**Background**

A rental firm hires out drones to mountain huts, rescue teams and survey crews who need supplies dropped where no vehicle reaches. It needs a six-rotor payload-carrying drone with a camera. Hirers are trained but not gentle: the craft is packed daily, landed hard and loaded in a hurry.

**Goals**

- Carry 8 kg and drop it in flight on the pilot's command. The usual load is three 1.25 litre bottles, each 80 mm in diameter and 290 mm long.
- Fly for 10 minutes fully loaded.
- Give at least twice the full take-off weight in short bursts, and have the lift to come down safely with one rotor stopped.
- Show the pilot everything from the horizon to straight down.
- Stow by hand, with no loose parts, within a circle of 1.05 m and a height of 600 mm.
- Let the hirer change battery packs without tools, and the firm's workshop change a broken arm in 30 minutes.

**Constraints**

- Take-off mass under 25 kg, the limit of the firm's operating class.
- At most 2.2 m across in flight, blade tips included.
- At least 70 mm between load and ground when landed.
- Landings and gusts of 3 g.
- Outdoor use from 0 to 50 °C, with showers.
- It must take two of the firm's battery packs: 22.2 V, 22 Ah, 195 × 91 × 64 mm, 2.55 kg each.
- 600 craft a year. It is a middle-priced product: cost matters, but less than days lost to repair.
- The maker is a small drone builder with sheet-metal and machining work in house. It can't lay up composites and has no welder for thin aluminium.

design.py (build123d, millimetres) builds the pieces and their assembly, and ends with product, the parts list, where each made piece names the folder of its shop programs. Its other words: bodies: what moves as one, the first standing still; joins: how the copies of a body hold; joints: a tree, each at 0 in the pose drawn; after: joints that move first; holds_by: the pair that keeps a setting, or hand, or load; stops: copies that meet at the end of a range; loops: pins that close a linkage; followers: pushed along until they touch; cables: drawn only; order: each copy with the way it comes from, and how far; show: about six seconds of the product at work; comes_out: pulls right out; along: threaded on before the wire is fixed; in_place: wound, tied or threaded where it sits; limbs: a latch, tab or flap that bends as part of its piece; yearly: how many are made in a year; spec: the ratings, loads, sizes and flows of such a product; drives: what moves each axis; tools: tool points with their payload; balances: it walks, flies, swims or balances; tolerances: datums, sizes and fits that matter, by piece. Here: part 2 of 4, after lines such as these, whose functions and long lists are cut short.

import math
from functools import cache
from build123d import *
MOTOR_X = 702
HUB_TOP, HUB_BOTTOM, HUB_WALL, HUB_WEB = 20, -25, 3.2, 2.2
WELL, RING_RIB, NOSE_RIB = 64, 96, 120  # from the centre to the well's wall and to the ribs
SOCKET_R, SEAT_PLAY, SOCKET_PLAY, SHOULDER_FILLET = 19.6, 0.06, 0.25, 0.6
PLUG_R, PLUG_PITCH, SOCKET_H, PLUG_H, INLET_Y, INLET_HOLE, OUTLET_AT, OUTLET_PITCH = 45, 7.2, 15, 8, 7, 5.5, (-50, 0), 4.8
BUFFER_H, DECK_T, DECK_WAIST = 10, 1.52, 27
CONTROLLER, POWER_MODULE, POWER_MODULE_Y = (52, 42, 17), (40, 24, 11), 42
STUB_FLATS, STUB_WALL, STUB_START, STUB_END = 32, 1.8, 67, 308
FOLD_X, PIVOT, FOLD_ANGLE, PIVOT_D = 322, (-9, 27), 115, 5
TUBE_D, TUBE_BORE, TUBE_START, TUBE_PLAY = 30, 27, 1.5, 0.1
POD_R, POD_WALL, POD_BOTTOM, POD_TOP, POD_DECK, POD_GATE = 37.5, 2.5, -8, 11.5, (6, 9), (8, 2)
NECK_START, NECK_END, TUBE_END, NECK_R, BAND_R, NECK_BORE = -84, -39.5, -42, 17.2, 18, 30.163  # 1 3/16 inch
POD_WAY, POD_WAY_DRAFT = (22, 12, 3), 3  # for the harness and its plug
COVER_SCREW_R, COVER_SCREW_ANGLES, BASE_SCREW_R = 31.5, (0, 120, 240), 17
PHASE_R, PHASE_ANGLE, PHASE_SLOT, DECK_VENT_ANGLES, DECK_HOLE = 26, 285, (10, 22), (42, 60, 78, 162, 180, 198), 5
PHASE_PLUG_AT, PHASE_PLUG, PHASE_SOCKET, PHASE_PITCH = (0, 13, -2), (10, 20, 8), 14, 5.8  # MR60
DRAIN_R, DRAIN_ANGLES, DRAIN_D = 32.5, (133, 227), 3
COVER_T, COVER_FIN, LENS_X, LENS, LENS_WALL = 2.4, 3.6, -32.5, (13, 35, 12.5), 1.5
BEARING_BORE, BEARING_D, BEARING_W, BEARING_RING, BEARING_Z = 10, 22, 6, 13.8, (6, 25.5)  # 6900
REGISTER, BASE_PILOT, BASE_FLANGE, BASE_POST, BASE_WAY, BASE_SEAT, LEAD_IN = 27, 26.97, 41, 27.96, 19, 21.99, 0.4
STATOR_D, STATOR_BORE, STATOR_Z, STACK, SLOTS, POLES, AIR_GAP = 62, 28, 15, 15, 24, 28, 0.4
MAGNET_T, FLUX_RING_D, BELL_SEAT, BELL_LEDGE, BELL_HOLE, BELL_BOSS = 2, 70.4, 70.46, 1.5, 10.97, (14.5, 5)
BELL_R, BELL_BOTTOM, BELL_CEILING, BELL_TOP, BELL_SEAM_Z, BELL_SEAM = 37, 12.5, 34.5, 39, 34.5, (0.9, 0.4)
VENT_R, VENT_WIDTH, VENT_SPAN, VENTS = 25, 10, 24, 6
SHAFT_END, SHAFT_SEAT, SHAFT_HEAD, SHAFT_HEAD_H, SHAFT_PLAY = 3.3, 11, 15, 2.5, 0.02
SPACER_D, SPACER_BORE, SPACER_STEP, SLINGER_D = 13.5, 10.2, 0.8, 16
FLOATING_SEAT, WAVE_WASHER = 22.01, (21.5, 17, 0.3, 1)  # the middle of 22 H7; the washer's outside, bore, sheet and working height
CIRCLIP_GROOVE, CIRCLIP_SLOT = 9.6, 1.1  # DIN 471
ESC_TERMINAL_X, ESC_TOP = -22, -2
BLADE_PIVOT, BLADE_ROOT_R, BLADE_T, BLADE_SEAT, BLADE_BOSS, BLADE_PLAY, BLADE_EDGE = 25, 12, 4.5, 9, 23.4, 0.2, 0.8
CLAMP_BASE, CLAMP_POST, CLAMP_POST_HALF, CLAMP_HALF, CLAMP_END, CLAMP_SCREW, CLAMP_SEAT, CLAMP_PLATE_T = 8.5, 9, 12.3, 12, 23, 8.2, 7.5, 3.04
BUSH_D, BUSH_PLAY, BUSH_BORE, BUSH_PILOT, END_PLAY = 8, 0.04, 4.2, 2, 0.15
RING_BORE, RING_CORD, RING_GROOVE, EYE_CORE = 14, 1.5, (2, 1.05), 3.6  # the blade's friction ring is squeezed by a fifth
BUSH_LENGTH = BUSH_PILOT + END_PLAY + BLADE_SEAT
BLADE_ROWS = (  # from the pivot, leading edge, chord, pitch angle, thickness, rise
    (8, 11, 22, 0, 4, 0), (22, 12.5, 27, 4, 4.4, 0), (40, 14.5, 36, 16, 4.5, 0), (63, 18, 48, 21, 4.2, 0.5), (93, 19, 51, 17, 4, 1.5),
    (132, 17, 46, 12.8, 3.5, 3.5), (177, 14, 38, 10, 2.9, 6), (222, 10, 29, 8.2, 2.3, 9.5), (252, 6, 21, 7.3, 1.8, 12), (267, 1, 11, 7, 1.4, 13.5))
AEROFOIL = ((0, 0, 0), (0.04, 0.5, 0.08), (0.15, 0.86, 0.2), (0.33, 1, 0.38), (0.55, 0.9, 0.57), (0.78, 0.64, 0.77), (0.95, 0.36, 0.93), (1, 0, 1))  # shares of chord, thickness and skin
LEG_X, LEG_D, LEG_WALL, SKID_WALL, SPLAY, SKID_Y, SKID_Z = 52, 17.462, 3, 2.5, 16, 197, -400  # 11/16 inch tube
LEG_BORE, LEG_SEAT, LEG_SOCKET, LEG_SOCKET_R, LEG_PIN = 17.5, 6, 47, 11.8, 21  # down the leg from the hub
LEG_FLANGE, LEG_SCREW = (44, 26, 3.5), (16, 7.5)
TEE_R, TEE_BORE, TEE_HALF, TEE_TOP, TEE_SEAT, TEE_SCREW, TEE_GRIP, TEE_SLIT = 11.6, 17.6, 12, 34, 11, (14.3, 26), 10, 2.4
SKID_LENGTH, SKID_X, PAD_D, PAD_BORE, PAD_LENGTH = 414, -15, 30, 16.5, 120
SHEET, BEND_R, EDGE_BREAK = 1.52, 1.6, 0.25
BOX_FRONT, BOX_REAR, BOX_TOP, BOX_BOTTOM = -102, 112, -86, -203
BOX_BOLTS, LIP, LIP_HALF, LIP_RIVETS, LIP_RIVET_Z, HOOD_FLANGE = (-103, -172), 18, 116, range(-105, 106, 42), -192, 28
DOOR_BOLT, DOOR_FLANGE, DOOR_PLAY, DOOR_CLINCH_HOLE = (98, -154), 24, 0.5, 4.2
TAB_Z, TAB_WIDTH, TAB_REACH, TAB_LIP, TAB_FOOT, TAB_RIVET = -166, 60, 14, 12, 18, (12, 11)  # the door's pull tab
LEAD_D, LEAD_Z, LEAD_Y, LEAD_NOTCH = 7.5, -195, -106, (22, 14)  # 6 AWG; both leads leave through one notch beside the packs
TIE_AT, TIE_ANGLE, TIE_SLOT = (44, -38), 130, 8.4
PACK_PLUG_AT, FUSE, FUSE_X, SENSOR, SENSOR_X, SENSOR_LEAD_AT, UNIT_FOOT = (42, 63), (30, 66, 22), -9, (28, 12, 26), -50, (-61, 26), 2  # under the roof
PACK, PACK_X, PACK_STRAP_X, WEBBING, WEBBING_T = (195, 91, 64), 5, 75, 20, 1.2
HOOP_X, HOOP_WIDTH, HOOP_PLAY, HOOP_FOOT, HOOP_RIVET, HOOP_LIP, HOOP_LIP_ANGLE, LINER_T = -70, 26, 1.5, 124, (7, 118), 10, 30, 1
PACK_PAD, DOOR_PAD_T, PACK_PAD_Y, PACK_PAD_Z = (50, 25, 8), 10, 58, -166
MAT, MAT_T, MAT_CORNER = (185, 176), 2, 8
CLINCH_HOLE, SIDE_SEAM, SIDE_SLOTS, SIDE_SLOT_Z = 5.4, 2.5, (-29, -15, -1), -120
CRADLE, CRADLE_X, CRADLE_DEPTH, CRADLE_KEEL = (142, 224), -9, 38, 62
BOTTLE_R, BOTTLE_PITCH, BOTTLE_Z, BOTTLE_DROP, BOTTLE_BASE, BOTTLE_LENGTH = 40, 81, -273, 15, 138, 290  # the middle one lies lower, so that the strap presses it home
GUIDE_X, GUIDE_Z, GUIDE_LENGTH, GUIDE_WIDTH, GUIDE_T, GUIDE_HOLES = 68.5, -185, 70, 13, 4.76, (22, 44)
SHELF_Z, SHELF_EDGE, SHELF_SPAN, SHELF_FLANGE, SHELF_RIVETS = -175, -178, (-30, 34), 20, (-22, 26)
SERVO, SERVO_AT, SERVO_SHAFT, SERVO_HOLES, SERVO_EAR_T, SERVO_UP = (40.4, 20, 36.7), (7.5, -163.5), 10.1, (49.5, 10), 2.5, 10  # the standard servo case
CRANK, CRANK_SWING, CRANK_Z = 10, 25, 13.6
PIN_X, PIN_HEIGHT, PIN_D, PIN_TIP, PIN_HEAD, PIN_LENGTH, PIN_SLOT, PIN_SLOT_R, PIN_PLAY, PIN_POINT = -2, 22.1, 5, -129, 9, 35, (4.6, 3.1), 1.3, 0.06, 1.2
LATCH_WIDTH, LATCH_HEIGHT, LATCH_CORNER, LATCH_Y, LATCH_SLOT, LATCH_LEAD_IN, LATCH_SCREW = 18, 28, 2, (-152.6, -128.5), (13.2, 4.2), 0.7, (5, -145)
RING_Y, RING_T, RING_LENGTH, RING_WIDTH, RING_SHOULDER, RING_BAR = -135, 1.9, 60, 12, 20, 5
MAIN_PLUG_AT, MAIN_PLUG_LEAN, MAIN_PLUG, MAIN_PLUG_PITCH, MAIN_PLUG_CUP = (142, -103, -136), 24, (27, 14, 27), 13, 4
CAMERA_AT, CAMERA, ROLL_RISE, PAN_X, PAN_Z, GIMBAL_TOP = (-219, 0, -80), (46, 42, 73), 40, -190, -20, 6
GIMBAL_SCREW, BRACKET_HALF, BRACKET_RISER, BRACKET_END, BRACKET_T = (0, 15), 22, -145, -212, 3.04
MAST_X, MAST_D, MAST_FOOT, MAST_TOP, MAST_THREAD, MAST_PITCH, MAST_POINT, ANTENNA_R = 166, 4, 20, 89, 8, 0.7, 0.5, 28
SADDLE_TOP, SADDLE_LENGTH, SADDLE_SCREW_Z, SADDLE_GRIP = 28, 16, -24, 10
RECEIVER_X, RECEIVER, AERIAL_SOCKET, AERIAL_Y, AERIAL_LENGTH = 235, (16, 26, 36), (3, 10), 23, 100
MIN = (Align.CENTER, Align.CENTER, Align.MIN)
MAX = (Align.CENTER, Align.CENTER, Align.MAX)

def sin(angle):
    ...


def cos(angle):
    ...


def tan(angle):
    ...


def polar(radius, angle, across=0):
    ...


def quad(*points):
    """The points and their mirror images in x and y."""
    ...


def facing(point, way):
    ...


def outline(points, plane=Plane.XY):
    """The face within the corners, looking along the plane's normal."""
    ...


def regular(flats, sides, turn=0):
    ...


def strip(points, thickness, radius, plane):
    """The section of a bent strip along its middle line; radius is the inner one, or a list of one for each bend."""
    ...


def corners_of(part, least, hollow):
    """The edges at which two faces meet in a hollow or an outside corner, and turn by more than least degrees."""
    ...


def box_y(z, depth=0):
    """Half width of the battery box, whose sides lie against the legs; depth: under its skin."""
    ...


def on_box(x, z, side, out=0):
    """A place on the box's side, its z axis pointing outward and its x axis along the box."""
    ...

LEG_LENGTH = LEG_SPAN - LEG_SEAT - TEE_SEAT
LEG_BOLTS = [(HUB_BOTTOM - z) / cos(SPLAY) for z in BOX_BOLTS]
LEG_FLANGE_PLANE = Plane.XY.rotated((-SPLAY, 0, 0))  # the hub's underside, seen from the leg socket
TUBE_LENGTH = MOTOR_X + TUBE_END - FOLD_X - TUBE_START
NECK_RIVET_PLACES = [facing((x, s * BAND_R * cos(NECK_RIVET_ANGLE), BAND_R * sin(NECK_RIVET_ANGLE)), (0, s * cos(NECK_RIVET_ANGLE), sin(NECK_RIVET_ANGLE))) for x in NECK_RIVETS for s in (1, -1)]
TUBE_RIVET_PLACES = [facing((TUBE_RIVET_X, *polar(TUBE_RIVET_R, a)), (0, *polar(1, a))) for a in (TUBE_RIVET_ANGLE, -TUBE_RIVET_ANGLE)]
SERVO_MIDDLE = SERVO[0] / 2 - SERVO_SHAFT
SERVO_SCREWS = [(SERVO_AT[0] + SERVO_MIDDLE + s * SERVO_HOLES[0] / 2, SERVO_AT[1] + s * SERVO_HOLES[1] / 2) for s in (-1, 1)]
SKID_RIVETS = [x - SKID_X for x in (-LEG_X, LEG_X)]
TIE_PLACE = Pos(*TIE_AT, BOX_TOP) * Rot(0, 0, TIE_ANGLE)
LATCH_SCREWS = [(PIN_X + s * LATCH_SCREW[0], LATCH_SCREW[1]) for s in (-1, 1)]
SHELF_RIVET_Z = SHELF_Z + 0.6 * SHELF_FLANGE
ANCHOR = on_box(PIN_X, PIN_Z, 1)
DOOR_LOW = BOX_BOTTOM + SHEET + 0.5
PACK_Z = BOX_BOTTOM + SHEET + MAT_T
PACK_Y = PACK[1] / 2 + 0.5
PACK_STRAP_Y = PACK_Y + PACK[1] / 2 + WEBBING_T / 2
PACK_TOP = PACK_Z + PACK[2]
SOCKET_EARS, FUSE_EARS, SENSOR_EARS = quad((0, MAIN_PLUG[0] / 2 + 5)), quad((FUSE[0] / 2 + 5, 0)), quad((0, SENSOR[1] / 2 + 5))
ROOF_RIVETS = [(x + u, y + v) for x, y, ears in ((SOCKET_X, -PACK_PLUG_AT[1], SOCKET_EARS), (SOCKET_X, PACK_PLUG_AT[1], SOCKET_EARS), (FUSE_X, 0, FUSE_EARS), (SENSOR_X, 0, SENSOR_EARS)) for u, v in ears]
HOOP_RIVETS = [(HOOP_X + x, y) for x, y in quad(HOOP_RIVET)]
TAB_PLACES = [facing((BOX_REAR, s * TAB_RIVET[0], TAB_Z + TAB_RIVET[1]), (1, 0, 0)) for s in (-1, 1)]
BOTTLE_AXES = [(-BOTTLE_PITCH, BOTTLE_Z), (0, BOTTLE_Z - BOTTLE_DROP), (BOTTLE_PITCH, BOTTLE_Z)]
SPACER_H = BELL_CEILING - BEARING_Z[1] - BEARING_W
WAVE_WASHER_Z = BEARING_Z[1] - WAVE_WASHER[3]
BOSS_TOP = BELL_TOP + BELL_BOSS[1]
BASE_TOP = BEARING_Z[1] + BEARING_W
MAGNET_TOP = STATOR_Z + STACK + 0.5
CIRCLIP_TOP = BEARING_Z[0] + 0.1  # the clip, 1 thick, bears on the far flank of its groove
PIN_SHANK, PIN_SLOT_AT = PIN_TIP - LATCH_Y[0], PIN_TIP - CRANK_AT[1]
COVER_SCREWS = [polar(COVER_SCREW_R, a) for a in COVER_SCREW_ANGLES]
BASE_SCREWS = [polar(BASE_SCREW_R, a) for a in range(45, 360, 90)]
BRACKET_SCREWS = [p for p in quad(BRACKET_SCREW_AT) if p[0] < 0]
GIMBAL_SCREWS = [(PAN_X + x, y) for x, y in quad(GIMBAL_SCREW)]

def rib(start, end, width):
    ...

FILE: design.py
def make_pod_cover():
    """Heat sink of the speed controller; its top lies on z = 0."""
    radius = POD_R - 1.3
    with BuildPart() as cover:
        with BuildSketch():
            Circle(radius)
            with Locations((LENS_X + 3, 0)):
                RectangleRounded(LENS[0] + 6, LENS[1] + 1, 3)
        extrude(amount=-COVER_T, taper=3)
        fins = [((max(-math.sqrt((radius - 1.5) ** 2 - y * y), LENS_X + 8), y), (math.sqrt((radius - 1.5) ** 2 - y * y) - 10 * (abs(y) < 6), y)) for y in (-20, -14.5, -9, -3, 3, 9, 14.5, 20)]
        fins += [((-9, y), (math.sqrt((radius - 2) ** 2 - y * y), y)) for y in (-31, -25.5, 25.5, 31)]
        extrude([Pos(0, 0, -COVER_T) * rib(a, b, 2.2) for a, b in fins], -COVER_FIN, taper=4)
        fillet([edge for wire in cover.faces().filter_by(Plane.XY).sort_by(SortBy.AREA)[-2].inner_wires() for edge in wire.edges() if edge.length > 5], 0.6)
        with Locations((0, 0, -COVER_T)):  # skid stud
            Cone(4.6, 6, COVER_FIN + 4, align=MAX)
        Cone(2.4, 3.6, COVER_FIN + 4, align=MAX, mode=Mode.SUBTRACT)
        with Locations(*COVER_SCREWS):
            Cone(1.7, 1.85, COVER_T, align=MAX, mode=Mode.SUBTRACT)
        with Locations(*[polar(DRAIN_R, a) for a in DRAIN_ANGLES]):  # cooling air in, rain out
            Cone(DRAIN_D / 2 - 0.15, DRAIN_D / 2, COVER_T, align=MAX, mode=Mode.SUBTRACT)
        with BuildSketch():  # window for the lamp
            with Locations((LENS_X + 2, 0)):
                RectangleRounded(5, 20, 1.5)
        extrude(amount=-COVER_T, taper=4, mode=Mode.SUBTRACT)
    return cover.part


def make_lamp_lens():
    with BuildPart() as lens:
        with BuildSketch():
            RectangleRounded(LENS[0], LENS[1], 3)
        extrude(amount=-LENS[2], taper=5)
        fillet(lens.faces().sort_by(Axis.Z)[0].edges(), 1.5)
        with BuildSketch():
            RectangleRounded(LENS[0] - 2 * LENS_WALL, LENS[1] - 2 * LENS_WALL, 3 - LENS_WALL)
        extrude(amount=LENS_WALL - LENS[2], taper=5, mode=Mode.SUBTRACT)
        fillet(lens.faces().filter_by(Plane.XY).sort_by(Axis.Z)[1].edges(), 0.5)
        Hole(DRAIN_D / 3)  # weep hole
    return lens.part


def make_motor_base():
    """The lower bearing is pressed in and locates the rotor. The upper one floats in its greased seat, on the wave washer."""
    seat, floating, way, post, low, c = BASE_SEAT / 2, FLOATING_SEAT / 2, BASE_WAY / 2, BASE_POST / 2, BEARING_Z[0], LEAD_IN
    with BuildPart() as base:
        revolve(outline([(seat + c, low), (BASE_PILOT / 2 - c, low), (BASE_PILOT / 2, low + c), (BASE_PILOT / 2, POD_DECK[1]), (BASE_FLANGE / 2, POD_DECK[1]), (BASE_FLANGE / 2, STATOR_Z),
                         (post, STATOR_Z), (post, BASE_TOP - c), (post - c, BASE_TOP), (floating + c, BASE_TOP), (floating, BASE_TOP - c),
                         (floating, WAVE_WASHER_Z), (way, WAVE_WASHER_Z), (way, low + BEARING_W), (seat, low + BEARING_W), (seat, low + c)], Plane.XZ), Axis.Z)
        with Locations(*BASE_SCREWS):
            Hole(1.5)
    return base.part


def make_motor_bell():
    seat, boss, c = BELL_SEAT / 2, BELL_BOSS[0] / 2, LEAD_IN
    with BuildPart() as bell:
        revolve(outline([(BELL_HOLE / 2, BELL_CEILING), (seat - BELL_LEDGE, BELL_CEILING), (seat - BELL_LEDGE, MAGNET_TOP), (seat, MAGNET_TOP), (seat, BELL_BOTTOM + c), (seat + c, BELL_BOTTOM), (BELL_R - c, BELL_BOTTOM),
                         (BELL_R, BELL_BOTTOM + c), (BELL_R, BELL_TOP - 1), (BELL_R - 1, BELL_TOP), (boss, BELL_TOP), (boss, BOSS_TOP - c), (boss - c, BOSS_TOP), (BELL_HOLE / 2 + c, BOSS_TOP), (BELL_HOLE / 2, BOSS_TOP - c)], Plane.XZ), Axis.Z)
        add(make_ring(2 * BELL_R, 2 * (BELL_R - BELL_SEAM[1]), BELL_SEAM_Z, BELL_SEAM_Z + BELL_SEAM[0]), mode=Mode.SUBTRACT)  # seam under the cap
        with BuildSketch(Plane.XY.offset(BELL_TOP)):  # cooling vents
            for k in range(VENTS):
                SlotArc(Edge.make_circle(VENT_R, Plane.XY, (k + 0.5) * 360 / VENTS - VENT_SPAN / 2, (k + 0.5) * 360 / VENTS + VENT_SPAN / 2), VENT_WIDTH)
        extrude(amount=BELL_CEILING - BELL_TOP, mode=Mode.SUBTRACT)
        with Locations(*quad((CLAMP_SCREW, CLAMP_SCREW))):
            Hole(1.5)
    return bell.part


def make_motor_shaft():
    """The journals pass freely through the bell; the larger seat under the head is pressed into it."""
    r, seat, groove, head, top, c = BEARING_BORE / 2, SHAFT_SEAT / 2, CIRCLIP_GROOVE / 2, (SHAFT_HEAD - SHAFT_PLAY) / 2, BOSS_TOP + SHAFT_HEAD_H, LEAD_IN
    with BuildPart() as shaft:
        revolve(outline([(0, SHAFT_END), (r - c, SHAFT_END), (r, SHAFT_END + c), (r, CIRCLIP_TOP - CIRCLIP_SLOT), (groove, CIRCLIP_TOP - CIRCLIP_SLOT), (groove, CIRCLIP_TOP), (r, CIRCLIP_TOP),
                         (r, BELL_CEILING), (seat, BELL_CEILING + 1), (seat, BOSS_TOP), (head, BOSS_TOP), (head, top - c), (head - c, top), (0, top)], Plane.XZ), Axis.Z)
    return shaft.part


def make_bell_spacer():
    """Its step stops the upper bearing's inner ring, and its flange slings water off the seal."""
    with BuildPart() as spacer:
        Cylinder(SPACER_D / 2, SPACER_STEP, align=MIN)
        with Locations((0, 0, SPACER_STEP)):
            Cylinder(SLINGER_D / 2, SPACER_H - SPACER_STEP, align=MIN)
        Hole(SPACER_BORE / 2)
    return spacer.part


def make_blade_clamp():
    top = CLAMP_BASE + CLAMP_POST
    with BuildPart() as clamp:
        with BuildSketch():
            SlotCenterToCenter(2 * CLAMP_END, 2 * CLAMP_HALF)
        extrude(amount=CLAMP_BASE)
        Box(2 * CLAMP_POST_HALF, 2 * CLAMP_HALF, top, align=MIN)  # the post stops the folding blades
        Hole(SHAFT_HEAD / 2)
        with Locations(*[(*p, top) for p in quad((CLAMP_SCREW, CLAMP_SCREW))]):
            CounterBoreHole(1.7, 3, top - CLAMP_SEAT)
        with Locations(*[(*p, CLAMP_BASE) for p in quad((BLADE_PIVOT, 0))]):  # the bushes' pilots take the blades' pull
            CounterBoreHole(2, BUSH_D / 2, BUSH_PILOT)
    return clamp.part


def make_blade_bush():
    """The blade turns on it, and the screw clamps the plate on it."""
    with BuildPart() as bush:
        Cylinder((BUSH_D - BUSH_PLAY) / 2, BUSH_LENGTH, align=MIN)
        chamfer(bush.edges().filter_by(GeomType.CIRCLE), LEAD_IN)
        Hole(BUSH_BORE / 2)
    return bush.part


def make_clamp_plate():
    with BuildPart() as plate:
        with BuildSketch():
            SlotCenterToCenter(2 * BLADE_PIVOT, 2 * BLADE_ROOT_R)
            with Locations(*quad((BLADE_PIVOT, 0))):
                Circle(BUSH_BORE / 2, mode=Mode.SUBTRACT)
            Circle(4, mode=Mode.SUBTRACT)
            with Locations(*quad((11, 0))):
                RectangleRounded(7, 14, 2, mode=Mode.SUBTRACT)
        extrude(amount=CLAMP_PLATE_T)
    return plate.part


def blade_edge(row, share, hand):
    """The point on a row's chord at that share of it behind the leading edge."""
    x, lead, chord, pitch, thickness, rise = row
    y = lead - share * chord
    return Vector(x, hand * y, rise + y * tan(pitch))


def blade_points(row, hand, up):
    """A row's upper (1), middle (0) or lower (-1) line. The edges keep a land"""
    camber = 0.035 * row[2] * min(row[3] / 7, 1)
    return [blade_edge(row, s, hand) + (0, 0, 4 * camber * s * (1 - s) + up * (BLADE_EDGE + w * (row[4] - BLADE_EDGE)) / 2) for s, w, _ in AEROFOIL]


def blade_section(row, hand):
    upper, lower = (blade_points(row, hand, up) for up in (1, -1))
    return Wire([*(Edge.make_spline(points, parameters=[along for *_, along in AEROFOIL]) for points in (upper, lower)), *(Edge.make_line(upper[k], lower[k]) for k in (0, -1))])


def blade(hand):
    with BuildPart() as part:
        with BuildSketch():  # root
            Circle(BLADE_ROOT_R)
            Rectangle(CLAMP_HALF + 2, 2 * BLADE_ROOT_R, align=(Align.MIN, Align.CENTER))
            with Locations((CLAMP_HALF + 2, 0)):
                Ellipse(BLADE_ROOT_R + 1, BLADE_ROOT_R - 0.5)
        extrude(amount=BLADE_T / 2, both=True)
        add(Solid.make_loft([blade_section(row, hand) for row in BLADE_ROWS]))
        Cylinder(BLADE_BOSS / 2, BLADE_SEAT)
        Hole((BUSH_D + BLADE_PLAY) / 2)
        add(make_ring(RING_BORE + 2 * RING_GROOVE[0], RING_BORE, -BLADE_SEAT / 2, RING_GROOVE[1] - BLADE_SEAT / 2), mode=Mode.SUBTRACT)  # for the friction ring
        with BuildSketch(Plane.XY.offset(BLADE_SEAT / 2)):  # cores the thick eye
            Circle(RING_BORE / 2 + RING_GROOVE[0])
            Circle(RING_BORE / 2, mode=Mode.SUBTRACT)
        extrude(amount=-EYE_CORE, taper=2, mode=Mode.SUBTRACT)
    return part.part


def make_blade_ccw():
    return blade(1)


def make_blade_cw():
    return blade(-1)


# Landing gear

def leg_socket_holes():
    return [*[(LEG_FLANGE_PLANE.location * Pos(*p), 4.5, LEG_FLANGE[2] + 2) for p in quad(LEG_SCREW)], (facing((0, LEG_SOCKET_R + 0.5, -LEG_PIN), (0, 1, 0)), 4.2, 2 * LEG_SOCKET_R + 2)]


def make_leg_socket(drilled=True):
    """The leg runs down -z; the flange is slanted by the splay."""
    with BuildPart() as socket:
        with Locations((0, 0, -LEG_SOCKET)):
            Cone(LEG_SOCKET_R - 0.4, LEG_SOCKET_R + 0.2, LEG_SOCKET + 6, align=MIN)
        for s in (1, -1):  # gussets
            loft([outline([(s * 5, -w), (s * x, -w), (s * x, w), (s * 5, w)], Plane.XY.offset(z)) for x, w, z in ((LEG_FLANGE[0] / 2 - 0.5, 1.4, 1), (LEG_SOCKET_R - 1, 1.1, -12))], ruled=True)
        split(bisect_by=LEG_FLANGE_PLANE, keep=Keep.BOTTOM)
        with BuildSketch(LEG_FLANGE_PLANE):
            RectangleRounded(LEG_FLANGE[0], LEG_FLANGE[1], 4)
        extrude(amount=LEG_FLANGE[2] / cos(SPLAY), dir=(0, 0, -1))
        r, (floor, mouth) = LEG_BORE / 2, (0, 0) if drilled else (0.55, 0.12)
        revolve(outline([(0, 8), (r - 1.2, 8), (r - 1.4, 1.4 * tan(31) - LEG_SEAT), (r - floor, floor * tan(31) - LEG_SEAT), (r - mouth, 0.6 + mouth - LEG_SOCKET), (r + 0.6, -LEG_SOCKET), (0, -LEG_SOCKET)], Plane.XZ), Axis.Z, mode=Mode.SUBTRACT)
        for place, d, depth in leg_socket_holes() * drilled:
            with Locations(place):
                Cylinder(d / 2, depth, align=MAX, mode=Mode.SUBTRACT)
    return socket.part


def make_leg():
    with BuildPart() as leg:
        with BuildSketch(Plane.XY.offset(-LEG_SEAT)):
            Circle(LEG_D / 2)
            Circle(LEG_D / 2 - LEG_WALL, mode=Mode.SUBTRACT)
        extrude(amount=-LEG_LENGTH)
        with Locations(*[facing((0, 0, -down), (0, 1, 0)) for down in (LEG_PIN, *LEG_BOLTS)]):
            Cylinder(2.15, 2 * LEG_D, mode=Mode.SUBTRACT)
    return leg.part


def tee_slit():
    low, high = TEE_SLIT / 2 - 0.3, TEE_SLIT / 2 + 0.1
    with BuildPart() as slit:
        extrude(outline([(-low, 0), (low, 0), (high, TEE_TOP), (-high, TEE_TOP)], Plane.YZ), 20, both=True)
    return slit.part


def make_skid_tee():
    """The skid runs along x and is riveted; the leg runs up z, and two screws across the slit pinch it."""
    with BuildPart() as tee:
        Cylinder(TEE_R, 2 * TEE_HALF, rotation=(0, 90, 0))
        Cylinder(TEE_R - 0.2, TEE_TOP, align=MIN)
        with BuildSketch(Plane.XZ) as ears:
            with Locations((0, TEE_SCREW[1])):
                SlotCenterToCenter(2 * TEE_SCREW[0], 9)
        extrude(amount=TEE_GRIP / 2, both=True, taper=1)
        Cylinder(TEE_BORE / 2, 2 * TEE_HALF, rotation=(0, 90, 0), mode=Mode.SUBTRACT)
        revolve(outline([(0, TEE_SEAT), (TEE_BORE / 2, TEE_SEAT), (TEE_BORE / 2, TEE_TOP - 0.6), (TEE_BORE / 2 + 0.6, TEE_TOP), (0, TEE_TOP)], Plane.XZ), Axis.Z, mode=Mode.SUBTRACT)
        add(tee_slit(), mode=Mode.SUBTRACT)
        with Locations(*[facing((s * TEE_SCREW[0], 0, TEE_SCREW[1]), (0, 1, 0)) for s in (1, -1)]):
            Hole(1.7)
        with Locations(facing((0, 0, 0), (0, -1, 0))):  # for the rivet
            Cylinder(1.65, TEE_R + 1, align=MIN, mode=Mode.SUBTRACT)
    return tee.part


def make_skid():
    with BuildPart() as skid:
        with BuildSketch(Plane.YZ):
            Circle(LEG_D / 2)
            Circle(LEG_D / 2 - SKID_WALL, mode=Mode.SUBTRACT)
        extrude(amount=SKID_LENGTH / 2, both=True)
        with Locations(*[facing((x, 0, 0), (0, -1, 0)) for x in SKID_RIVETS]):
            Cylinder(1.65, LEG_D, align=MIN, mode=Mode.SUBTRACT)
    return skid.part


def make_skid_sleeve():
    with BuildPart() as sleeve:
        with BuildSketch(Plane.YZ):
            Circle(PAD_D / 2)
            Circle(PAD_BORE / 2, mode=Mode.SUBTRACT)
        extrude(amount=PAD_LENGTH / 2, both=True)
    return sleeve.part


# Battery box, cradle and release

def sheet_holes(places, d):
    with Locations(*places):
        Cylinder(d / 2, 4 * SHEET + 1, mode=Mode.SUBTRACT)


def break_edges(panel):
    """The deburring brush takes both sides off each cut but the short ones in the bends."""
    chamfer(corners_of(panel, 80, False).filter_by(lambda e: e.length > 2 * (SHEET + BEND_R) + 1), EDGE_BREAK)


def leg_bolt_places(z):
    """Where the bolts through the legs at that height meet the box's skin."""
    return [on_box(x, z - LEG_D / 2 * sin(SPLAY), s) for s in (1, -1) for x in (-LEG_X, LEG_X)]


GUIDE_PLACES = [on_box(x, GUIDE_Z, s) for s in (1, -1) for x in (-GUIDE_X, GUIDE_X)]
DOOR_PLACES = [on_box(*DOOR_BOLT, s) for s in (1, -1)]
SHELF_PLACES = [on_box(x, SHELF_RIVET_Z, -1) for x in SHELF_RIVETS]
LIP_PLACES = [facing((BOX_FRONT, y, LIP_RIVET_Z), (-1, 0, 0)) for y in LIP_RIVETS]


def make_box_tray(brushed=True):
    floor, front, half = BOX_BOTTOM + SHEET / 2, BOX_FRONT + SHEET, SHEET / 2
    side = [(box_y(z, half), z) for z in (floor, BOX_TOP - 0.5)]
    with BuildPart() as tray:
        extrude(strip([(-y, z) for y, z in side[::-1]] + side, SHEET, BEND_R, Plane.YZ.offset(front + SIDE_SEAM)), BOX_REAR - front - SIDE_SEAM, dir=(1, 0, 0))
        with Locations((front, 0, floor)):  # reliefs beside the lip
            Box(9, 2 * LIP_HALF + 5, SHEET, mode=Mode.SUBTRACT)
        extrude(strip([(front + half, BOX_BOTTOM + LIP), (front + half, floor), (front + 5, floor)], SHEET, BEND_R, Plane.XZ), LIP_HALF, both=True)
        with BuildSketch(Plane.XY.offset(BOX_BOTTOM)):  # for the battery strap
            with Locations(*[(PACK_STRAP_X, s * PACK_STRAP_Y) for s in (1, -1)]):
                SlotCenterToCenter(WEBBING + 1, 4)
        extrude(amount=SHEET, mode=Mode.SUBTRACT)
        with BuildSketch(*[Plane(on_box(x, SIDE_SLOT_Z, -1)) for x in SIDE_SLOTS]):  # vents
            SlotOverall(9, 2, rotation=90)
        extrude(amount=-SHEET, mode=Mode.SUBTRACT)
        if brushed:
            break_edges(tray.part)
        sheet_holes(leg_bolt_places(BOX_BOLTS[0]), 4.8)
        sheet_holes(DOOR_PLACES, 3.6)
        sheet_holes(leg_bolt_places(BOX_BOLTS[1]) + GUIDE_PLACES + [ANCHOR], CLINCH_HOLE)
        sheet_holes(LIP_PLACES + SHELF_PLACES + [(*p, BOX_BOTTOM) for p in HOOP_RIVETS], 3.3)
    return tray.part


def make_box_hood(brushed=True):
    roof, half, start = BOX_TOP - SHEET / 2, SHEET / 2, BOX_FRONT + SHEET + BEND_R + 2
    side = [(box_y(z, 3 * half), z) for z in (roof, BOX_TOP - HOOD_FLANGE)]
    neck, knee = side[0][0] - 4, BOX_TOP - SHEET - BEND_R - 2
    with BuildPart() as hood:
        extrude(strip([(-y, z) for y, z in side[::-1]] + side, SHEET, BEND_R, Plane.YZ.offset(start)), BOX_REAR - start, dir=(1, 0, 0))
        extrude(strip([(BOX_FRONT + half, knee), (BOX_FRONT + half, roof), (start, roof)], SHEET, BEND_R, Plane.XZ), neck, both=True)
        extrude(outline([(-box_y(knee), knee), (-box_y(BOX_BOTTOM), BOX_BOTTOM), (box_y(BOX_BOTTOM), BOX_BOTTOM), (box_y(knee), knee)], Plane.YZ.offset(BOX_FRONT)), SHEET)
        with BuildSketch(Plane(TIE_PLACE)):  # for the tie round the main leads
            with Locations(*quad((0, TIE_SLOT))):
                SlotOverall(8, 2.4)
        extrude(amount=-SHEET, mode=Mode.SUBTRACT)
        if brushed:
            break_edges(hood.part)
        sheet_holes(leg_bolt_places(BOX_BOLTS[0]), CLINCH_HOLE)
        sheet_holes(LIP_PLACES + [(*p, BOX_TOP) for p in ROOF_RIVETS], 3.3)
        sheet_holes([(*SENSOR_LEAD_AT, BOX_TOP)], 8)  # for the current sensor's lead
    return hood.part

def make_box_door(brushed=True):
    low, high, flange_top, x = DOOR_LOW, BOX_TOP - SHEET - 0.5, BOX_TOP - HOOD_FLANGE - 4, BOX_REAR - SHEET / 2
    tangent = 2 * SHEET + DOOR_PLAY + BEND_R  # from the box's skin to the start of a flange's bend
    corners = [(box_y(low, tangent), low), (box_y(high, tangent + 0.5), high)]
    corners[1:1] = [(box_y(flange_top + 2, tangent), flange_top + 2), (box_y(flange_top + 2, tangent + 0.5), flange_top + 2)]
    with BuildPart() as door:
        with BuildSketch(Plane.YZ.offset(BOX_REAR - SHEET)):
            Polygon(*corners, *[(-y, z) for y, z in corners[::-1]], align=None)
            with Locations((LEAD_Y, low)):  # notch for the battery leads
                RectangleRounded(LEAD_NOTCH[0], 2 * LEAD_NOTCH[1], 6, mode=Mode.SUBTRACT)
            with Locations((0, high - 24)):  # vents
                with GridLocations(18, 1, 8, 1):
                    SlotOverall(28, 7, rotation=90, mode=Mode.SUBTRACT)
        extrude(amount=SHEET)
        for s in (1, -1):
            across = Plane((0, s * box_y(flange_top), flange_top), (1, 0, 0), (0, -s * sin(SPLAY), cos(SPLAY)))
            extrude(strip([(x, -s * (tangent + 0.5)), (x, -s * (1.5 * SHEET + DOOR_PLAY)), (BOX_REAR - DOOR_FLANGE, -s * (1.5 * SHEET + DOOR_PLAY))], SHEET, BEND_R, across), (flange_top - low - 6) / cos(SPLAY), dir=-across.z_dir)
        if brushed:
            break_edges(door.part)
        sheet_holes([place * Pos(0, 0, -SHEET) for place in DOOR_PLACES], DOOR_CLINCH_HOLE)
        sheet_holes(TAB_PLACES, 3.3)
    return door.part


def make_door_tab():
    """The fingers hook under it, low on the door, so that the door comes out straight."""
    foot, lip = BOX_REAR + SHEET / 2, BOX_REAR + TAB_REACH - SHEET / 2
    with BuildPart() as tab:
        extrude(strip([(foot, TAB_Z + TAB_FOOT), (foot, TAB_Z), (lip, TAB_Z), (lip, TAB_Z - TAB_LIP)], SHEET, BEND_R, Plane.XZ), TAB_WIDTH / 2, both=True)
        fillet([edge for edge in tab.edges().filter_by(Axis.X) if edge.length < 2 and abs(edge.center().Z - TAB_Z) > TAB_LIP - 1], 4)
        sheet_holes(TAB_PLACES, 3.3)
    return tab.part


def make_battery_hoop():
    """The packs' front ends slide under it; its lip leads them in."""
    foot, top, side = BOX_BOTTOM + 1.5 * SHEET, PACK_TOP + HOOP_PLAY + SHEET / 2, PACK_Y + PACK[1] / 2 + HOOP_PLAY + SHEET / 2
    half, rear = [(side, top), (side, foot), (HOOP_FOOT, foot)], HOOP_X + HOOP_WIDTH / 2
    with BuildPart() as hoop:
        extrude(strip([(-y, z) for y, z in half[::-1]] + half, SHEET, BEND_R, Plane.YZ.offset(HOOP_X)), HOOP_WIDTH / 2, both=True)
        extrude(strip([(rear - 1, top), (rear + 4, top), (rear + 4 + HOOP_LIP * cos(HOOP_LIP_ANGLE), top + HOOP_LIP * sin(HOOP_LIP_ANGLE))], SHEET, BEND_R, Plane.XZ), side - 8, both=True)
        sheet_holes([(*p, foot) for p in HOOP_RIVETS], 3.3)
    return hoop.part


def make_hoop_liner():  # keeps the packs off the hoop's metal
    top, side = PACK_TOP + HOOP_PLAY - LINER_T / 2, PACK_Y + PACK[1] / 2 + HOOP_PLAY - LINER_T / 2
    with BuildPart() as liner:
        extrude(strip([(-side, PACK_Z + 2), (-side, top), (side, top), (side, PACK_Z + 2)], LINER_T, BEND_R - LINER_T, Plane.YZ.offset(HOOP_X)), HOOP_WIDTH / 2 - 0.5, both=True)
    return liner.part


def end_pad(thickness):
    with BuildPart() as pad:
        with BuildSketch():
            RectangleRounded(PACK_PAD[0], PACK_PAD[1], 4)
        extrude(amount=thickness)
    return pad.part


def make_pack_pad():  # the packs' forward stop, which keeps them off the rivets of the lip
    return end_pad(PACK_PAD[2])


def make_door_pad():  # foam that presses the packs forward against their rubber stops
    return end_pad(DOOR_PAD_T)


def make_battery_mat():
    with BuildPart() as mat:
        with BuildSketch():
            RectangleRounded(*MAT, MAT_CORNER)
        extrude(amount=MAT_T)
    return mat.part


def make_cargo_cradle():
    """A foam block with a vee for each load; its top lies on z = 0."""
    with BuildPart() as cradle:
        with BuildSketch():
            RectangleRounded(*CRADLE, 6)
        extrude(amount=-CRADLE_DEPTH, taper=2)
        with BuildSketch(Plane.XY.offset(-CRADLE_DEPTH)):  # keel for the middle vee
            RectangleRounded(CRADLE[0] - 4, CRADLE_KEEL, 4)
        extrude(amount=-BOTTLE_DROP, taper=2)
        for y, z in BOTTLE_AXES:
            apex = z + BOTTLE_R / cos(30) - BOX_BOTTOM
            extrude(outline([(y, apex), (y - 30, apex - 30 * tan(30)), (y + 30, apex - 30 * tan(30))], Plane.YZ), CRADLE[0], both=True, mode=Mode.SUBTRACT)
    return cradle.part


def make_guide_bar():
    with BuildPart() as bar:
        with BuildSketch():
            with Locations((0, GUIDE_WIDTH / 2 + 1)):
                RectangleRounded(GUIDE_WIDTH, GUIDE_LENGTH + GUIDE_WIDTH / 2, 3, align=(Align.CENTER, Align.MAX))
            with Locations(*[(0, -down) for down in (0, *GUIDE_HOLES)]):  # further holes set it higher for a smaller load
                Circle(2.25, mode=Mode.SUBTRACT)
        extrude(amount=GUIDE_T)
    return bar.part


def make_servo_shelf():
    level, top = SHELF_Z - SHEET / 2, SHELF_Z + SHELF_FLANGE
    with BuildPart() as shelf:
        extrude(strip([(-box_y(top, -SHEET / 2), top), (-box_y(level, -SHEET / 2), level), (LATCH_Y[0], level)], SHEET, BEND_R, Plane.YZ.offset(SHELF_SPAN[0])), SHELF_SPAN[1] - SHELF_SPAN[0], dir=(1, 0, 0))
        with BuildSketch(Plane.XY.offset(SHELF_Z)) as ledge:
            Polygon((SHELF_SPAN[0], LATCH_Y[0]), (SERVO_SCREWS[0][0] - 6, SHELF_EDGE), (SERVO_SCREWS[1][0] + 6, SHELF_EDGE), (SERVO_SCREWS[1][0] + 6, LATCH_Y[0] + 2), (SHELF_SPAN[1], LATCH_Y[0] + 2), (SHELF_SPAN[1], LATCH_Y[0]), align=None)
            fillet(ledge.vertices().group_by(Axis.X)[-1], 3)
        extrude(amount=-SHEET)
        with BuildSketch(Plane.XY.offset(SHELF_Z)):
            with Locations((SERVO_AT[0] + SERVO_MIDDLE, SERVO_AT[1])):
                Rectangle(SERVO[0] + 0.5, SERVO[1] + 0.5)
            with Locations((SERVO_AT[0] - SERVO_SHAFT, SERVO_AT[1])):  # lets the servo's lead pass
                Rectangle(3.5, 5)
            with Locations((PIN_X, RING_Y)):  # guides the ring up to the pin
                SlotOverall(LATCH_SLOT[0] + 1, LATCH_SLOT[1] + 1)
            for places, d in ((SERVO_SCREWS, 4.3), (LATCH_SCREWS, 3.3)):
                with Locations(*places):
                    Circle(d / 2)
        extrude(amount=-SHEET, mode=Mode.SUBTRACT)
        sheet_holes(SHELF_PLACES, 3.3)
    return shelf.part


def make_latch_block():
    """Stands on z = 0. The strap's ring comes up through its slot, which centres the ring and is open above; the long cheek guides the pin. x counts from the pin, y from the craft's middle."""
    with BuildPart() as block:
        with BuildSketch():
            with Locations((0, sum(LATCH_Y) / 2)):
                RectangleRounded(LATCH_WIDTH, LATCH_Y[1] - LATCH_Y[0], LATCH_CORNER)
            with Locations((0, RING_Y)):
                SlotOverall(*LATCH_SLOT, mode=Mode.SUBTRACT)
        extrude(amount=LATCH_HEIGHT)
        chamfer(block.faces().sort_by(Axis.Z)[0].inner_wires()[0].edges(), LATCH_LEAD_IN)
        with Locations(facing((0, RING_Y, PIN_HEIGHT), (0, 1, 0))):
            Hole(PIN_D / 2)
        with Locations(*[(x - PIN_X, y) for x, y in LATCH_SCREWS]):
            Cylinder(1.5, 8, align=MIN, mode=Mode.SUBTRACT)
            Cylinder(1.25, 11, align=MIN, mode=Mode.SUBTRACT)
    return block.part


def make_release_pin():
    """Its tip lies on z = 0; the crank pin runs in the slot across its head."""
    r = (PIN_D - PIN_PLAY) / 2
    with BuildPart() as pin:
        revolve(outline([(0, 0), (r - PIN_POINT, 0), (r, -PIN_POINT), (r, -PIN_SHANK), (PIN_HEAD / 2, -PIN_SHANK), (PIN_HEAD / 2, -PIN_LENGTH), (0, -PIN_LENGTH)], Plane.XZ), Axis.Z)
        with BuildSketch(Plane.XZ):
            with Locations((0, -PIN_SLOT_AT)):
                RectangleRounded(*PIN_SLOT, PIN_SLOT_R)
        extrude(amount=PIN_HEAD, both=True, mode=Mode.SUBTRACT)
    return pin.part


def make_strap_ring():
    """Pushed up until its shoulders meet the shelf, it has its hole before the pin."""
    with BuildPart() as ring:
        with BuildSketch() as flat:
            SlotCenterPoint((0, -RING_LENGTH / 2), (0, 0), RING_WIDTH)
            with Locations((0, -PIN_HEIGHT - SHEET - 0.3)):
                RectangleRounded(RING_SHOULDER, 6, 1.5, align=(Align.CENTER, Align.MAX))
            with Locations((0, -RING_LENGTH)):
                RectangleRounded(WEBBING + 10, 4 + 2 * RING_BAR, 4)
                SlotCenterToCenter(WEBBING, 4, mode=Mode.SUBTRACT)
            fillet(flat.vertices().filter_by(lambda v: abs(abs(v.X) - RING_WIDTH / 2) < 0.01 and v.Y < -1), 0.6)
            Circle(PIN_D / 2 + 0.15, mode=Mode.SUBTRACT)
        extrude(amount=RING_T / 2, both=True)
    return ring.part


# Camera bracket and antenna mast

def make_camera_bracket():
    low, high = HUB_BOTTOM - BRACKET_T / 2, GIMBAL_TOP + BRACKET_T / 2
    with BuildPart() as bracket:
        extrude(strip([(-NOSE_RIB + 6, low), (BRACKET_RISER, low), (BRACKET_RISER, high), (BRACKET_END, high)], BRACKET_T, 2 * BEND_R, Plane.XZ), BRACKET_HALF, both=True)
        fillet(bracket.edges().filter_by(Axis.Z).group_by(Axis.X)[0], 10)
        sheet_holes([(*p, low) for p in BRACKET_SCREWS], 3.8)
        sheet_holes([(*p, high) for p in GIMBAL_SCREWS], 3.4)
        sheet_holes([(PAN_X, 0, high)], 14)
    return bracket.part


def make_mast_saddle():
    with BuildPart() as saddle:
        with BuildSketch(Plane.YZ):
            Circle(SOCKET_R + 0.4)
            with Locations((0, SADDLE_SCREW_Z + 4), (0, SADDLE_TOP - 8)):
                RectangleRounded(SADDLE_GRIP, 16, 1.5)
            Polygon(*regular(STUB_FLATS, 8), align=None, mode=Mode.SUBTRACT)
            Rectangle(2, 40, align=(Align.CENTER, Align.MAX), mode=Mode.SUBTRACT)
        extrude(amount=SADDLE_LENGTH / 2, both=True)
        with Locations(facing((0, 0, SADDLE_SCREW_Z), (0, 1, 0))):
            Hole(1.7)
        with Locations((0, 0, SADDLE_TOP)):  # for a heat-set insert
            Cylinder(2.5, MAST_THREAD + 2, align=MAX, mode=Mode.SUBTRACT)
    return saddle.part


def make_antenna_mast():
    with BuildPart() as mast:
        Cylinder(MAST_D / 2, MAST_TOP - MAST_FOOT, align=MIN)
        chamfer(mast.edges().filter_by(GeomType.CIRCLE), MAST_POINT)
    return mast.part


# Bought: fasteners and bearings

def socket_key(flats, top, depth):
    extrude(outline(regular(flats, 6), Plane.XY.offset(top)), -depth, mode=Mode.SUBTRACT)


def shank(d, length, tip=0.12):
    return [(0, -length), (d / 2 - tip * d, -length), (d / 2, tip * d - length), (d / 2, 0)]


def make_cap_screw(d, length):
    head, key = {3: (5.5, 2.5), 4: (7, 3), 5: (8.5, 4)}[d]
    with BuildPart() as screw:
        revolve(outline([*shank(d, length), (head / 2, 0), (head / 2, 0.9 * d), (0.45 * head, d), (0, d)], Plane.XZ), Axis.Z)
        socket_key(key, d, 0.55 * d)
    return screw.part


def make_button_screw(d, length):
    head, key = {3: (5.7, 2), 4: (7.6, 2.5)}[d]
    with BuildPart() as screw:
        revolve(outline([*shank(d, length), (head / 2, 0), (head / 2, 0.08 * d), (0.44 * head, 0.25 * d), (0.22 * head, 0.55 * d), (0, 0.55 * d)], Plane.XZ), Axis.Z)
        socket_key(key, 0.55 * d, 0.35 * d)
    return screw.part


def make_tapping_screw(d, length):
    head, high = 1.9 * d, 0.83 * d
    with BuildPart() as screw:
        revolve(outline([(0, -length), (0.1 * d, -length), (d / 2, 0.8 * d - length), (d / 2, 0), (head / 2, 0), (head / 2, 0.58 * high), (0.33 * head, high), (0, high)], Plane.XZ), Axis.Z)
        with Locations((0, 0, high)):
            Box(d, 0.2 * d, high, mode=Mode.SUBTRACT)
            Box(0.2 * d, d, high, mode=Mode.SUBTRACT)
    return screw.part


def make_lock_nut(d):
    flats, metal, high = {3: (5.5, 2.4, 4), 4: (7, 3.2, 5), 5: (8, 4.7, 6.2)}[d]
    with BuildPart() as nut:
        extrude(outline(regular(flats, 6, 30)), metal)
        with Locations((0, 0, metal)):
            Cone(0.47 * flats, 0.4 * flats, high - metal, align=MIN)
        Hole(d / 2)
    return nut.part


def make_ring(outer, bore, low, high):
    with BuildPart() as ring:
        revolve(outline([(bore / 2, low), (outer / 2, low), (outer / 2, high), (bore / 2, high)], Plane.XZ), Axis.Z)
    return ring.part


def make_o_ring(bore, cord):
    with BuildPart() as ring:
        Torus((bore + cord) / 2, cord / 2)
    return ring.part


def make_wave_washer():
    outer, bore, sheet, high = WAVE_WASHER
    rims = [Edge.make_spline([(*polar(d / 2, a), (high - sheet) * (1 + cos(3 * a)) / 2) for a in range(0, 360, 10)], periodic=True) for d in (bore, outer)]
    with BuildPart() as washer:
        extrude(Face.make_surface_from_curves(*rims), sheet, dir=(0, 0, 1))
    return washer.part


def make_thumb_screw():  # DIN 464 M3 x 8
    with BuildPart() as screw:
        revolve(outline([*shank(3, 8), (3, 0), (3, 5), (5.7, 5), (6, 5.3), (6, 7.2), (5.7, 7.5), (0, 7.5)], Plane.XZ), Axis.Z)
        with Locations((0, 0, 6.25)), PolarLocations(6, 24):  # knurl
            Box(0.6, 0.6, 2.5, rotation=(0, 0, 45), mode=Mode.SUBTRACT)
    return screw.part


def make_clinch_nut(d):
    spigot, body, high = {3: (DOOR_CLINCH_HOLE, 6.3, 1.5), 4: (CLINCH_HOLE, 7.9, 2)}[d]
    with BuildPart() as nut:
        revolve(outline([(d / 2, -0.9), (spigot / 2, -0.9), (spigot / 2, 0), (body / 2, 0), (body / 2, high), (d / 2, high)], Plane.XZ), Axis.Z)
    return nut.part


def make_blind_rivet(d, grip):
    """As set, with its broken mandrel inside."""
    with BuildPart() as rivet:
        revolve(outline([(0, -grip - d), (0.54 * d, -grip - d), (0.72 * d, -grip - 0.45 * d), (d / 2, -grip - 0.05), (d / 2, 0), (1.045 * d, 0), (1.045 * d, 0.14 * d), (0.66 * d, 0.33 * d), (0.3 * d, 0.4 * d), (0.3 * d, 0.1 * d), (0, 0.1 * d)], Plane.XZ), Axis.Z)
    return rivet.part


def make_circlip():
    inner, lug = CIRCLIP_GROOVE / 2, 3.3
    with BuildPart() as clip:
        with BuildSketch():
            with Locations((0, 0.36)):
                Circle(inner + 1.44)
            with Locations((0, -0.6 * inner)):
                Rectangle(8.4, inner + lug, align=(Align.CENTER, Align.MAX))
            Circle(inner + lug, mode=Mode.INTERSECT)
            Circle(inner, mode=Mode.SUBTRACT)
            Rectangle(2.4, 12, align=(Align.CENTER, Align.MAX), mode=Mode.SUBTRACT)
            with Locations((-2.7, -6), (2.7, -6)):
                Circle(0.75, mode=Mode.SUBTRACT)
        extrude(amount=1)
    return clip.part


def make_rubber_buffer():
    """Waisted gel between two studded plates. Under the deck's 0.15 kg the four swing at 26 Hz up and down and 14 Hz sideways, far below the rotors' 62 Hz."""
    waist = [(5, 1.5), (2.5, 4), (2.5, BUFFER_H - 4), (5, BUFFER_H - 1.5)]
    with BuildPart() as buffer:
        revolve(outline([*shank(4, 10), (5, 0), *waist, (5, BUFFER_H), (2, BUFFER_H), (2, BUFFER_H + 9.5), (1.5, BUFFER_H + 10), (0, BUFFER_H + 10)], Plane.XZ), Axis.Z)
    return buffer.part


def make_grommet(hole, panel, lip, bore, bores=((0, 0),)):
    """The panel lies on z = 0; the bores hug their cables."""
    r = hole / 2
    with BuildPart() as grommet:
        revolve(outline([(0, -lip), (r + 0.7 * lip, -lip), (r + lip, 0), (r, 0), (r, panel), (r + lip, panel), (r + 0.7 * lip, panel + lip), (0, panel + lip)], Plane.XZ), Axis.Z)
        with Locations(*bores):
            Hole(bore / 2)
    return grommet.part


def make_pod_grommet():
    with BuildPart() as grommet:
        with BuildSketch(Plane.YZ):
            RectangleRounded(*POD_WAY)
        extrude(amount=8.5, taper=POD_WAY_DRAFT)
        with BuildSketch(Plane.YZ):  # flange, inside the arm tube
            RectangleRounded(POD_WAY[0] + 2, POD_WAY[1] + 2, POD_WAY[2] + 1)
        extrude(amount=-1.5)
        with BuildSketch(Plane.YZ):
            RectangleRounded(POD_WAY[0] - 2.5, POD_WAY[1] - 2.5, POD_WAY[2] - 1.25)
        extrude(amount=10, both=True, mode=Mode.SUBTRACT)
    return grommet.part


def make_door_grommet():
    """Lines the notch of the door, whose outer face lies on x = 0 and whose lower edge on z = 0."""
    with BuildPart() as grommet:
        for start, thickness, rim in ((-SHEET - 1.5, 1.5, 2), (-SHEET, SHEET, 0), (0, 1.5, 2)):
            with BuildSketch(Plane.YZ.offset(start)):
                for by, mode in ((rim, Mode.ADD), (-1.5, Mode.SUBTRACT)):
                    RectangleRounded(LEAD_NOTCH[0] + 2 * by, 2 * (LEAD_NOTCH[1] + by), 6 + by, mode=mode)
            extrude(amount=thickness)
        split(bisect_by=Plane.XY)
    return grommet.part


def make_cable_tie():  # through the hood's slots and round both main leads
    high = LEAD_D + 0.4
    with BuildPart() as tie:
        with BuildSketch(Plane.YZ):
            with Locations((0, (high - SHEET) / 2)):
                RectangleRounded(2 * TIE_SLOT + 1.3, high + 2.6 + SHEET, 1.8)
                RectangleRounded(2 * TIE_SLOT - 1.3, high + SHEET, 0.5, mode=Mode.SUBTRACT)
        extrude(amount=2.4, both=True)
        with Locations((0, 0, high)):
            Box(7.9, 8, 5.6, align=MIN)
    return tie.part


def make_skid_plug():
    r = LEG_D / 2 - SKID_WALL + 0.02
    with BuildPart() as plug:
        revolve(outline([(0, 3), (LEG_D / 2 - 1, 3), (LEG_D / 2, 2), (LEG_D / 2, 0), (r, 0), (r, -10), (r - 1, -11), (r - 2, -11), (r - 2, 0), (0, 0)], Plane.XZ), Axis.Z)
    return plug.part


# Bought: drives

def make_arm_tube():
    """Roll-wrapped carbon tube, along the pod's x. It comes drilled at both ends, so that its rivets set the motor level."""
    with BuildPart() as tube:
        with BuildSketch(Plane.YZ.offset(TUBE_END)):
            Circle(TUBE_D / 2)
            Circle(TUBE_BORE / 2, mode=Mode.SUBTRACT)
        extrude(amount=-TUBE_LENGTH)
        with Locations(*NECK_RIVET_PLACES, *[Pos(FOLD_X - MOTOR_X, 0, 0) * place for place in TUBE_RIVET_PLACES]):
            Cylinder(1.65, 12, mode=Mode.SUBTRACT)
    return tube.part


YOKE_R, TOOTH = 21.5, 2.8


def make_stator():
    with BuildPart() as stator:
        with BuildSketch(Plane.XY.offset(STATOR_Z)):
            Circle(STATOR_D / 2)
            Circle(STATOR_D / 2 - 1.2, mode=Mode.SUBTRACT)
            with PolarLocations(STATOR_D / 2, SLOTS, 180 / SLOTS):
                Rectangle(4, 1.6, mode=Mode.SUBTRACT)
            with PolarLocations(YOKE_R - 1, SLOTS):
                Rectangle(STATOR_D / 2 - YOKE_R + 0.3, TOOTH, align=(Align.MIN, Align.CENTER))
            Circle(YOKE_R)
            Circle(STATOR_BORE / 2, mode=Mode.SUBTRACT)
            with PolarLocations(BASE_SCREW_R, 8):
                Circle(1.8, mode=Mode.SUBTRACT)
        extrude(amount=STACK)
    return stator.part


def make_windings():
    start, end = YOKE_R + 0.8, STATOR_D / 2 - 1.5
    with BuildPart() as coil:
        with BuildSketch(Plane.YZ.offset(start)):
            with Locations((0, STATOR_Z + STACK / 2)):
                SlotOverall(STACK + 5, 5.7, rotation=90)
                Rectangle(TOOTH, STACK, mode=Mode.SUBTRACT)
        extrude(amount=end - start)
    with BuildPart() as windings:
        with PolarLocations(0, SLOTS):
            add(coil.part)
        add(make_ring(2 * PHASE_R + 2, 2 * PHASE_R - 2, STATOR_Z - 2.8, STATOR_Z - 1.5))  # the links between the coils
    return windings.part


def make_magnet_ring():
    inner = STATOR_D / 2 + AIR_GAP
    with BuildPart() as ring:
        with BuildSketch(Plane.XY.offset(MAGNET_TOP)):
            Circle(FLUX_RING_D / 2)
            Circle(inner + MAGNET_T, mode=Mode.SUBTRACT)
            with PolarLocations(inner, POLES):
                Rectangle(MAGNET_T + 0.3, 5.8, align=(Align.MIN, Align.CENTER))
        extrude(amount=-STACK - 1)
        chamfer(ring.edges().filter_by(GeomType.CIRCLE).group_by(SortBy.RADIUS)[-1], 0.6)
    return ring.part


def mr60(wall):
    """The keyed section of the three-pole phase connector, at the face where its halves meet."""
    half, high, key = PHASE_PLUG[1] / 2 - wall, PHASE_PLUG[2] / 2 - wall, 2.4
    return outline([(-half, -high), (half - key, -high), (half, key - high), (half, high - key), (half - key, high), (-half, high)], Plane(PHASE_PLUG_AT, (0, 1, 0), (1, 0, 0)))


def make_phase_plug():
    with BuildPart() as plug:
        extrude(mr60(0), PHASE_PLUG[0], dir=(1, 0, 0))
        extrude(mr60(0.98), 7, dir=(-1, 0, 0))
    return plug.part


def make_speed_controller():
    with BuildPart() as controller:
        with BuildSketch(Plane.XY.offset(POD_BOTTOM)):  # potted board on its cooling face
            Circle(PHASE_R + 4)
            with Locations(*COVER_SCREWS):
                Circle(5, mode=Mode.SUBTRACT)
        extrude(amount=ESC_TOP - POD_BOTTOM - 2)
        with Locations((ESC_TERMINAL_X, 1.5, POD_BOTTOM)):  # supply terminals
            Box(6, 19, 11, align=(Align.MIN, Align.CENTER, Align.MIN))
        with Locations((-5, -13, ESC_TOP - 1), (-5, -4, ESC_TOP - 1)):  # capacitors
            Cylinder(4, 18, rotation=(0, 90, 0))
        with Locations((8, -8, ESC_TOP - 2)):  # transistors
            with GridLocations(7, 7, 1, 3):
                Box(5, 6, 1.2, align=MIN)
        with Locations(PHASE_PLUG_AT):  # phase socket, and the room before it
            Box(2 * PHASE_PLUG[0], PHASE_PLUG[1] + 1, PHASE_PLUG[2] + 0.4, align=(Align.MIN, Align.CENTER, Align.CENTER), mode=Mode.SUBTRACT)
        extrude(mr60(0), PHASE_SOCKET, dir=(-1, 0, 0))
        extrude(mr60(1), 7.2, dir=(-1, 0, 0), mode=Mode.SUBTRACT)
        with Locations((LENS_X + 2, 0, POD_BOTTOM + 2)):  # the arm's lamp reaches down into the lens
            Box(3, 16, 9, align=MAX)
    return controller.part


# Bought: electrics

def block(size, radius, edge=0):
    with BuildPart() as part:
        with BuildSketch():
            RectangleRounded(size[0], size[1], radius)
        extrude(amount=size[2])
        if edge:
            fillet(part.faces().sort_by(Axis.Z)[-1].edges(), edge)
    return part.part


def xt60(width, length):
    """The keyed section of an XT60: its bevelled end, at -y, is the minus pole, and its square end the plus pole."""
    return outline([(-width / 2, length / 2), (width / 2, length / 2), (width / 2, 2.4 - length / 2), (width / 2 - 2.4, -length / 2), (2.4 - width / 2, -length / 2), (-width / 2, 2.4 - length / 2)])


def make_arm_socket():  # XT60
    with BuildPart() as socket:
        extrude(xt60(8.2, 15.8), SOCKET_H)
        extrude(Pos(0, 0, SOCKET_H) * xt60(6.6, 14), -7.5, mode=Mode.SUBTRACT)
    return socket.part


def make_arm_plug():  # XT60
    with BuildPart() as plug:
        extrude(xt60(8.2, 15.8), PLUG_H)
        extrude(xt60(6.64, 14), -7.3)
    return plug.part


def make_main_plug(male):
    """One half of the anti-spark connector; the halves meet on z = 0. The plus pole's shroud is square and the minus pole's round, so that they mate one way only."""
    with BuildPart() as plug:
        with BuildSketch():
            SlotOverall(MAIN_PLUG[0], MAIN_PLUG[1])
            RectangleRounded(MAIN_PLUG[0] / 2, MAIN_PLUG[1], 1.5, align=(Align.MAX, Align.CENTER))
            Rectangle(MAIN_PLUG[0] / 4, MAIN_PLUG[1])
        extrude(amount=MAIN_PLUG[2] * (1 if male else -1))
        with BuildSketch():
            with Locations((-MAIN_PLUG_PITCH / 2, 0)):
                RectangleRounded(11.5, 11.5, 1)
            with Locations((MAIN_PLUG_PITCH / 2, 0)):
                Circle(5.75)
        extrude(amount=-14, mode=Mode.ADD if male else Mode.SUBTRACT)
        with Locations(*[(0, s * MAIN_PLUG[1] / 2, (17 if male else -17)) for s in (1, -1)]):  # finger grips
            Box(6, 2, 5, mode=Mode.SUBTRACT)
        with Locations(*[(*p, MAIN_PLUG[2] * (1 if male else -1)) for p in quad((MAIN_PLUG_PITCH / 2, 0))]):  # the leads enter their solder cups
            Cylinder(LEAD_D / 2 + 0.1, 2 * MAIN_PLUG_CUP, mode=Mode.SUBTRACT)
    return plug.part


def unit_foot(length, width, ears):
    """The riveted foot of a unit that hangs under the roof, z = 0."""
    with BuildPart() as foot:
        with BuildSketch():
            RectangleRounded(length, width, 3)
            for ear in ears:
                SlotCenterPoint((ear[0] / 2, ear[1] / 2), ear, 9)
            with Locations(*ears):
                Circle(1.65, mode=Mode.SUBTRACT)
        extrude(amount=-UNIT_FOOT)
    return foot.part


def make_pack_socket():
    with BuildPart() as socket:
        add(make_main_plug(False))
        add(Plane((0, MAIN_PLUG[1] / 2 + UNIT_FOOT, -MAIN_PLUG[2] / 2), (0, 0, 1), (0, 1, 0)) * unit_foot(MAIN_PLUG[2] - 1, MAIN_PLUG[0] - 6, SOCKET_EARS))
    return socket.part


def make_main_fuse():
    with BuildPart() as fuse:
        add(unit_foot(FUSE[0], FUSE[1], FUSE_EARS))
        add(mirror(block(FUSE, 4, 2), Plane.XY, mode=Mode.PRIVATE))
    return fuse.part


def make_current_sensor():
    """The main minus lead passes through its core."""
    with BuildPart() as sensor:
        add(unit_foot(SENSOR[0], SENSOR[1], SENSOR_EARS))
        add(mirror(block(SENSOR, 3, 2), Plane.XY, mode=Mode.PRIVATE))
        with Locations(facing((0, 0, -SENSOR[2] / 2), (0, 1, 0))):
            Cylinder(6, SENSOR[1], mode=Mode.SUBTRACT)
    return sensor.part


def make_flight_controller():
    with BuildPart() as controller:
        add(block(CONTROLLER, 4, 2))
        with Locations((0, 0, CONTROLLER[2])):
            Box(26, 26, 1, mode=Mode.SUBTRACT)
    return controller.part


def make_battery_pack():
    with BuildPart() as pack:
        Box(*PACK, align=MIN)
        fillet(pack.edges().filter_by(Axis.X), 4)
    return pack.part


def make_antenna():
    with BuildPart() as antenna:
        with BuildSketch(Plane.XZ):
            with BuildLine():
                Polyline((0, 0), (MAST_D / 2, 0), (MAST_D / 2, -MAST_THREAD), (3.2, -MAST_THREAD), (5, -3))
                ThreePointArc((5, -3), (18, -1.2), (ANTENNA_R, 3))
                Line((ANTENNA_R, 3), (ANTENNA_R - 1, 5.5))
                ThreePointArc((ANTENNA_R - 1, 5.5), (15, 8.8), (0, 10))
                Line((0, 10), (0, 0))
            make_face()
        revolve(axis=Axis.Z)
    return antenna.part


def make_receiver():
    with BuildPart() as receiver:
        add(block(RECEIVER, 2, 1.5))
        with Locations(facing((RECEIVER[0] / 2, *AERIAL_SOCKET), (1, 0, 0))):  # SMA socket, 1/4-36
            Cylinder(3.175, 7, align=MIN)
    return receiver.part


def make_aerial():
    """A dipole on an elbow plug, whose mouth lies on x = 0. It hangs beside the stub, with a clear view of the ground."""
    reach = AERIAL_Y - AERIAL_SOCKET[0]
    with BuildPart() as aerial:
        extrude(outline(regular(8, 6), Plane.YZ), 8)
        with Locations((11, 0, 0)):
            Box(6, 6, 6)
            with Locations(facing((0, 0, 0), (0, 1, 0))):
                Cylinder(2.2, reach, align=MIN)
        with Locations((11, reach, 4)):
            Cylinder(4, 26, align=MAX)
            Cone(2.6, 3.8, AERIAL_LENGTH, align=MAX)
        with Locations(facing((0, 0, 0), (1, 0, 0))):
            Cylinder(3.175, 5.5, align=MIN, mode=Mode.SUBTRACT)
    return aerial.part


def make_servo():
    with BuildPart() as servo:
        with Locations((SERVO_MIDDLE, 0, SERVO_UP - SERVO[2])):
            add(block(SERVO, 1))
        with BuildSketch():
            with Locations((SERVO_MIDDLE, 0)):
                RectangleRounded(SERVO_HOLES[0] + 5, SERVO[1], 1.6)
                with GridLocations(*SERVO_HOLES, 2, 2):
                    Circle(2.2, mode=Mode.SUBTRACT)
        extrude(amount=SERVO_EAR_T)
        with Locations((0, 0, SERVO_UP)):
            Cylinder(6.5, 1.6, align=MIN)
            Cylinder(3, 8, mode=Mode.SUBTRACT)
    return servo.part


def make_servo_horn():
    """The splined output with its aluminium arm, which is tapped for the crank pin."""
    with BuildPart() as horn:
        revolve(outline([(0, SERVO_UP - 4), (2.95, SERVO_UP - 4), (2.95, SERVO_UP + 2), (4.5, SERVO_UP + 2), (4.5, CRANK_Z + 3), (2.7, CRANK_Z + 3), (2.5, CRANK_Z + 4.5), (0, CRANK_Z + 4.5)], Plane.XZ), Axis.Z)
        with BuildSketch(Plane.XY.offset(CRANK_Z)):
            SlotCenterPoint((CRANK / 2, 0), (CRANK, 0), 7)
            with Locations((CRANK, 0)):
                Circle(1.5, mode=Mode.SUBTRACT)
        extrude(amount=3)
    return horn.part
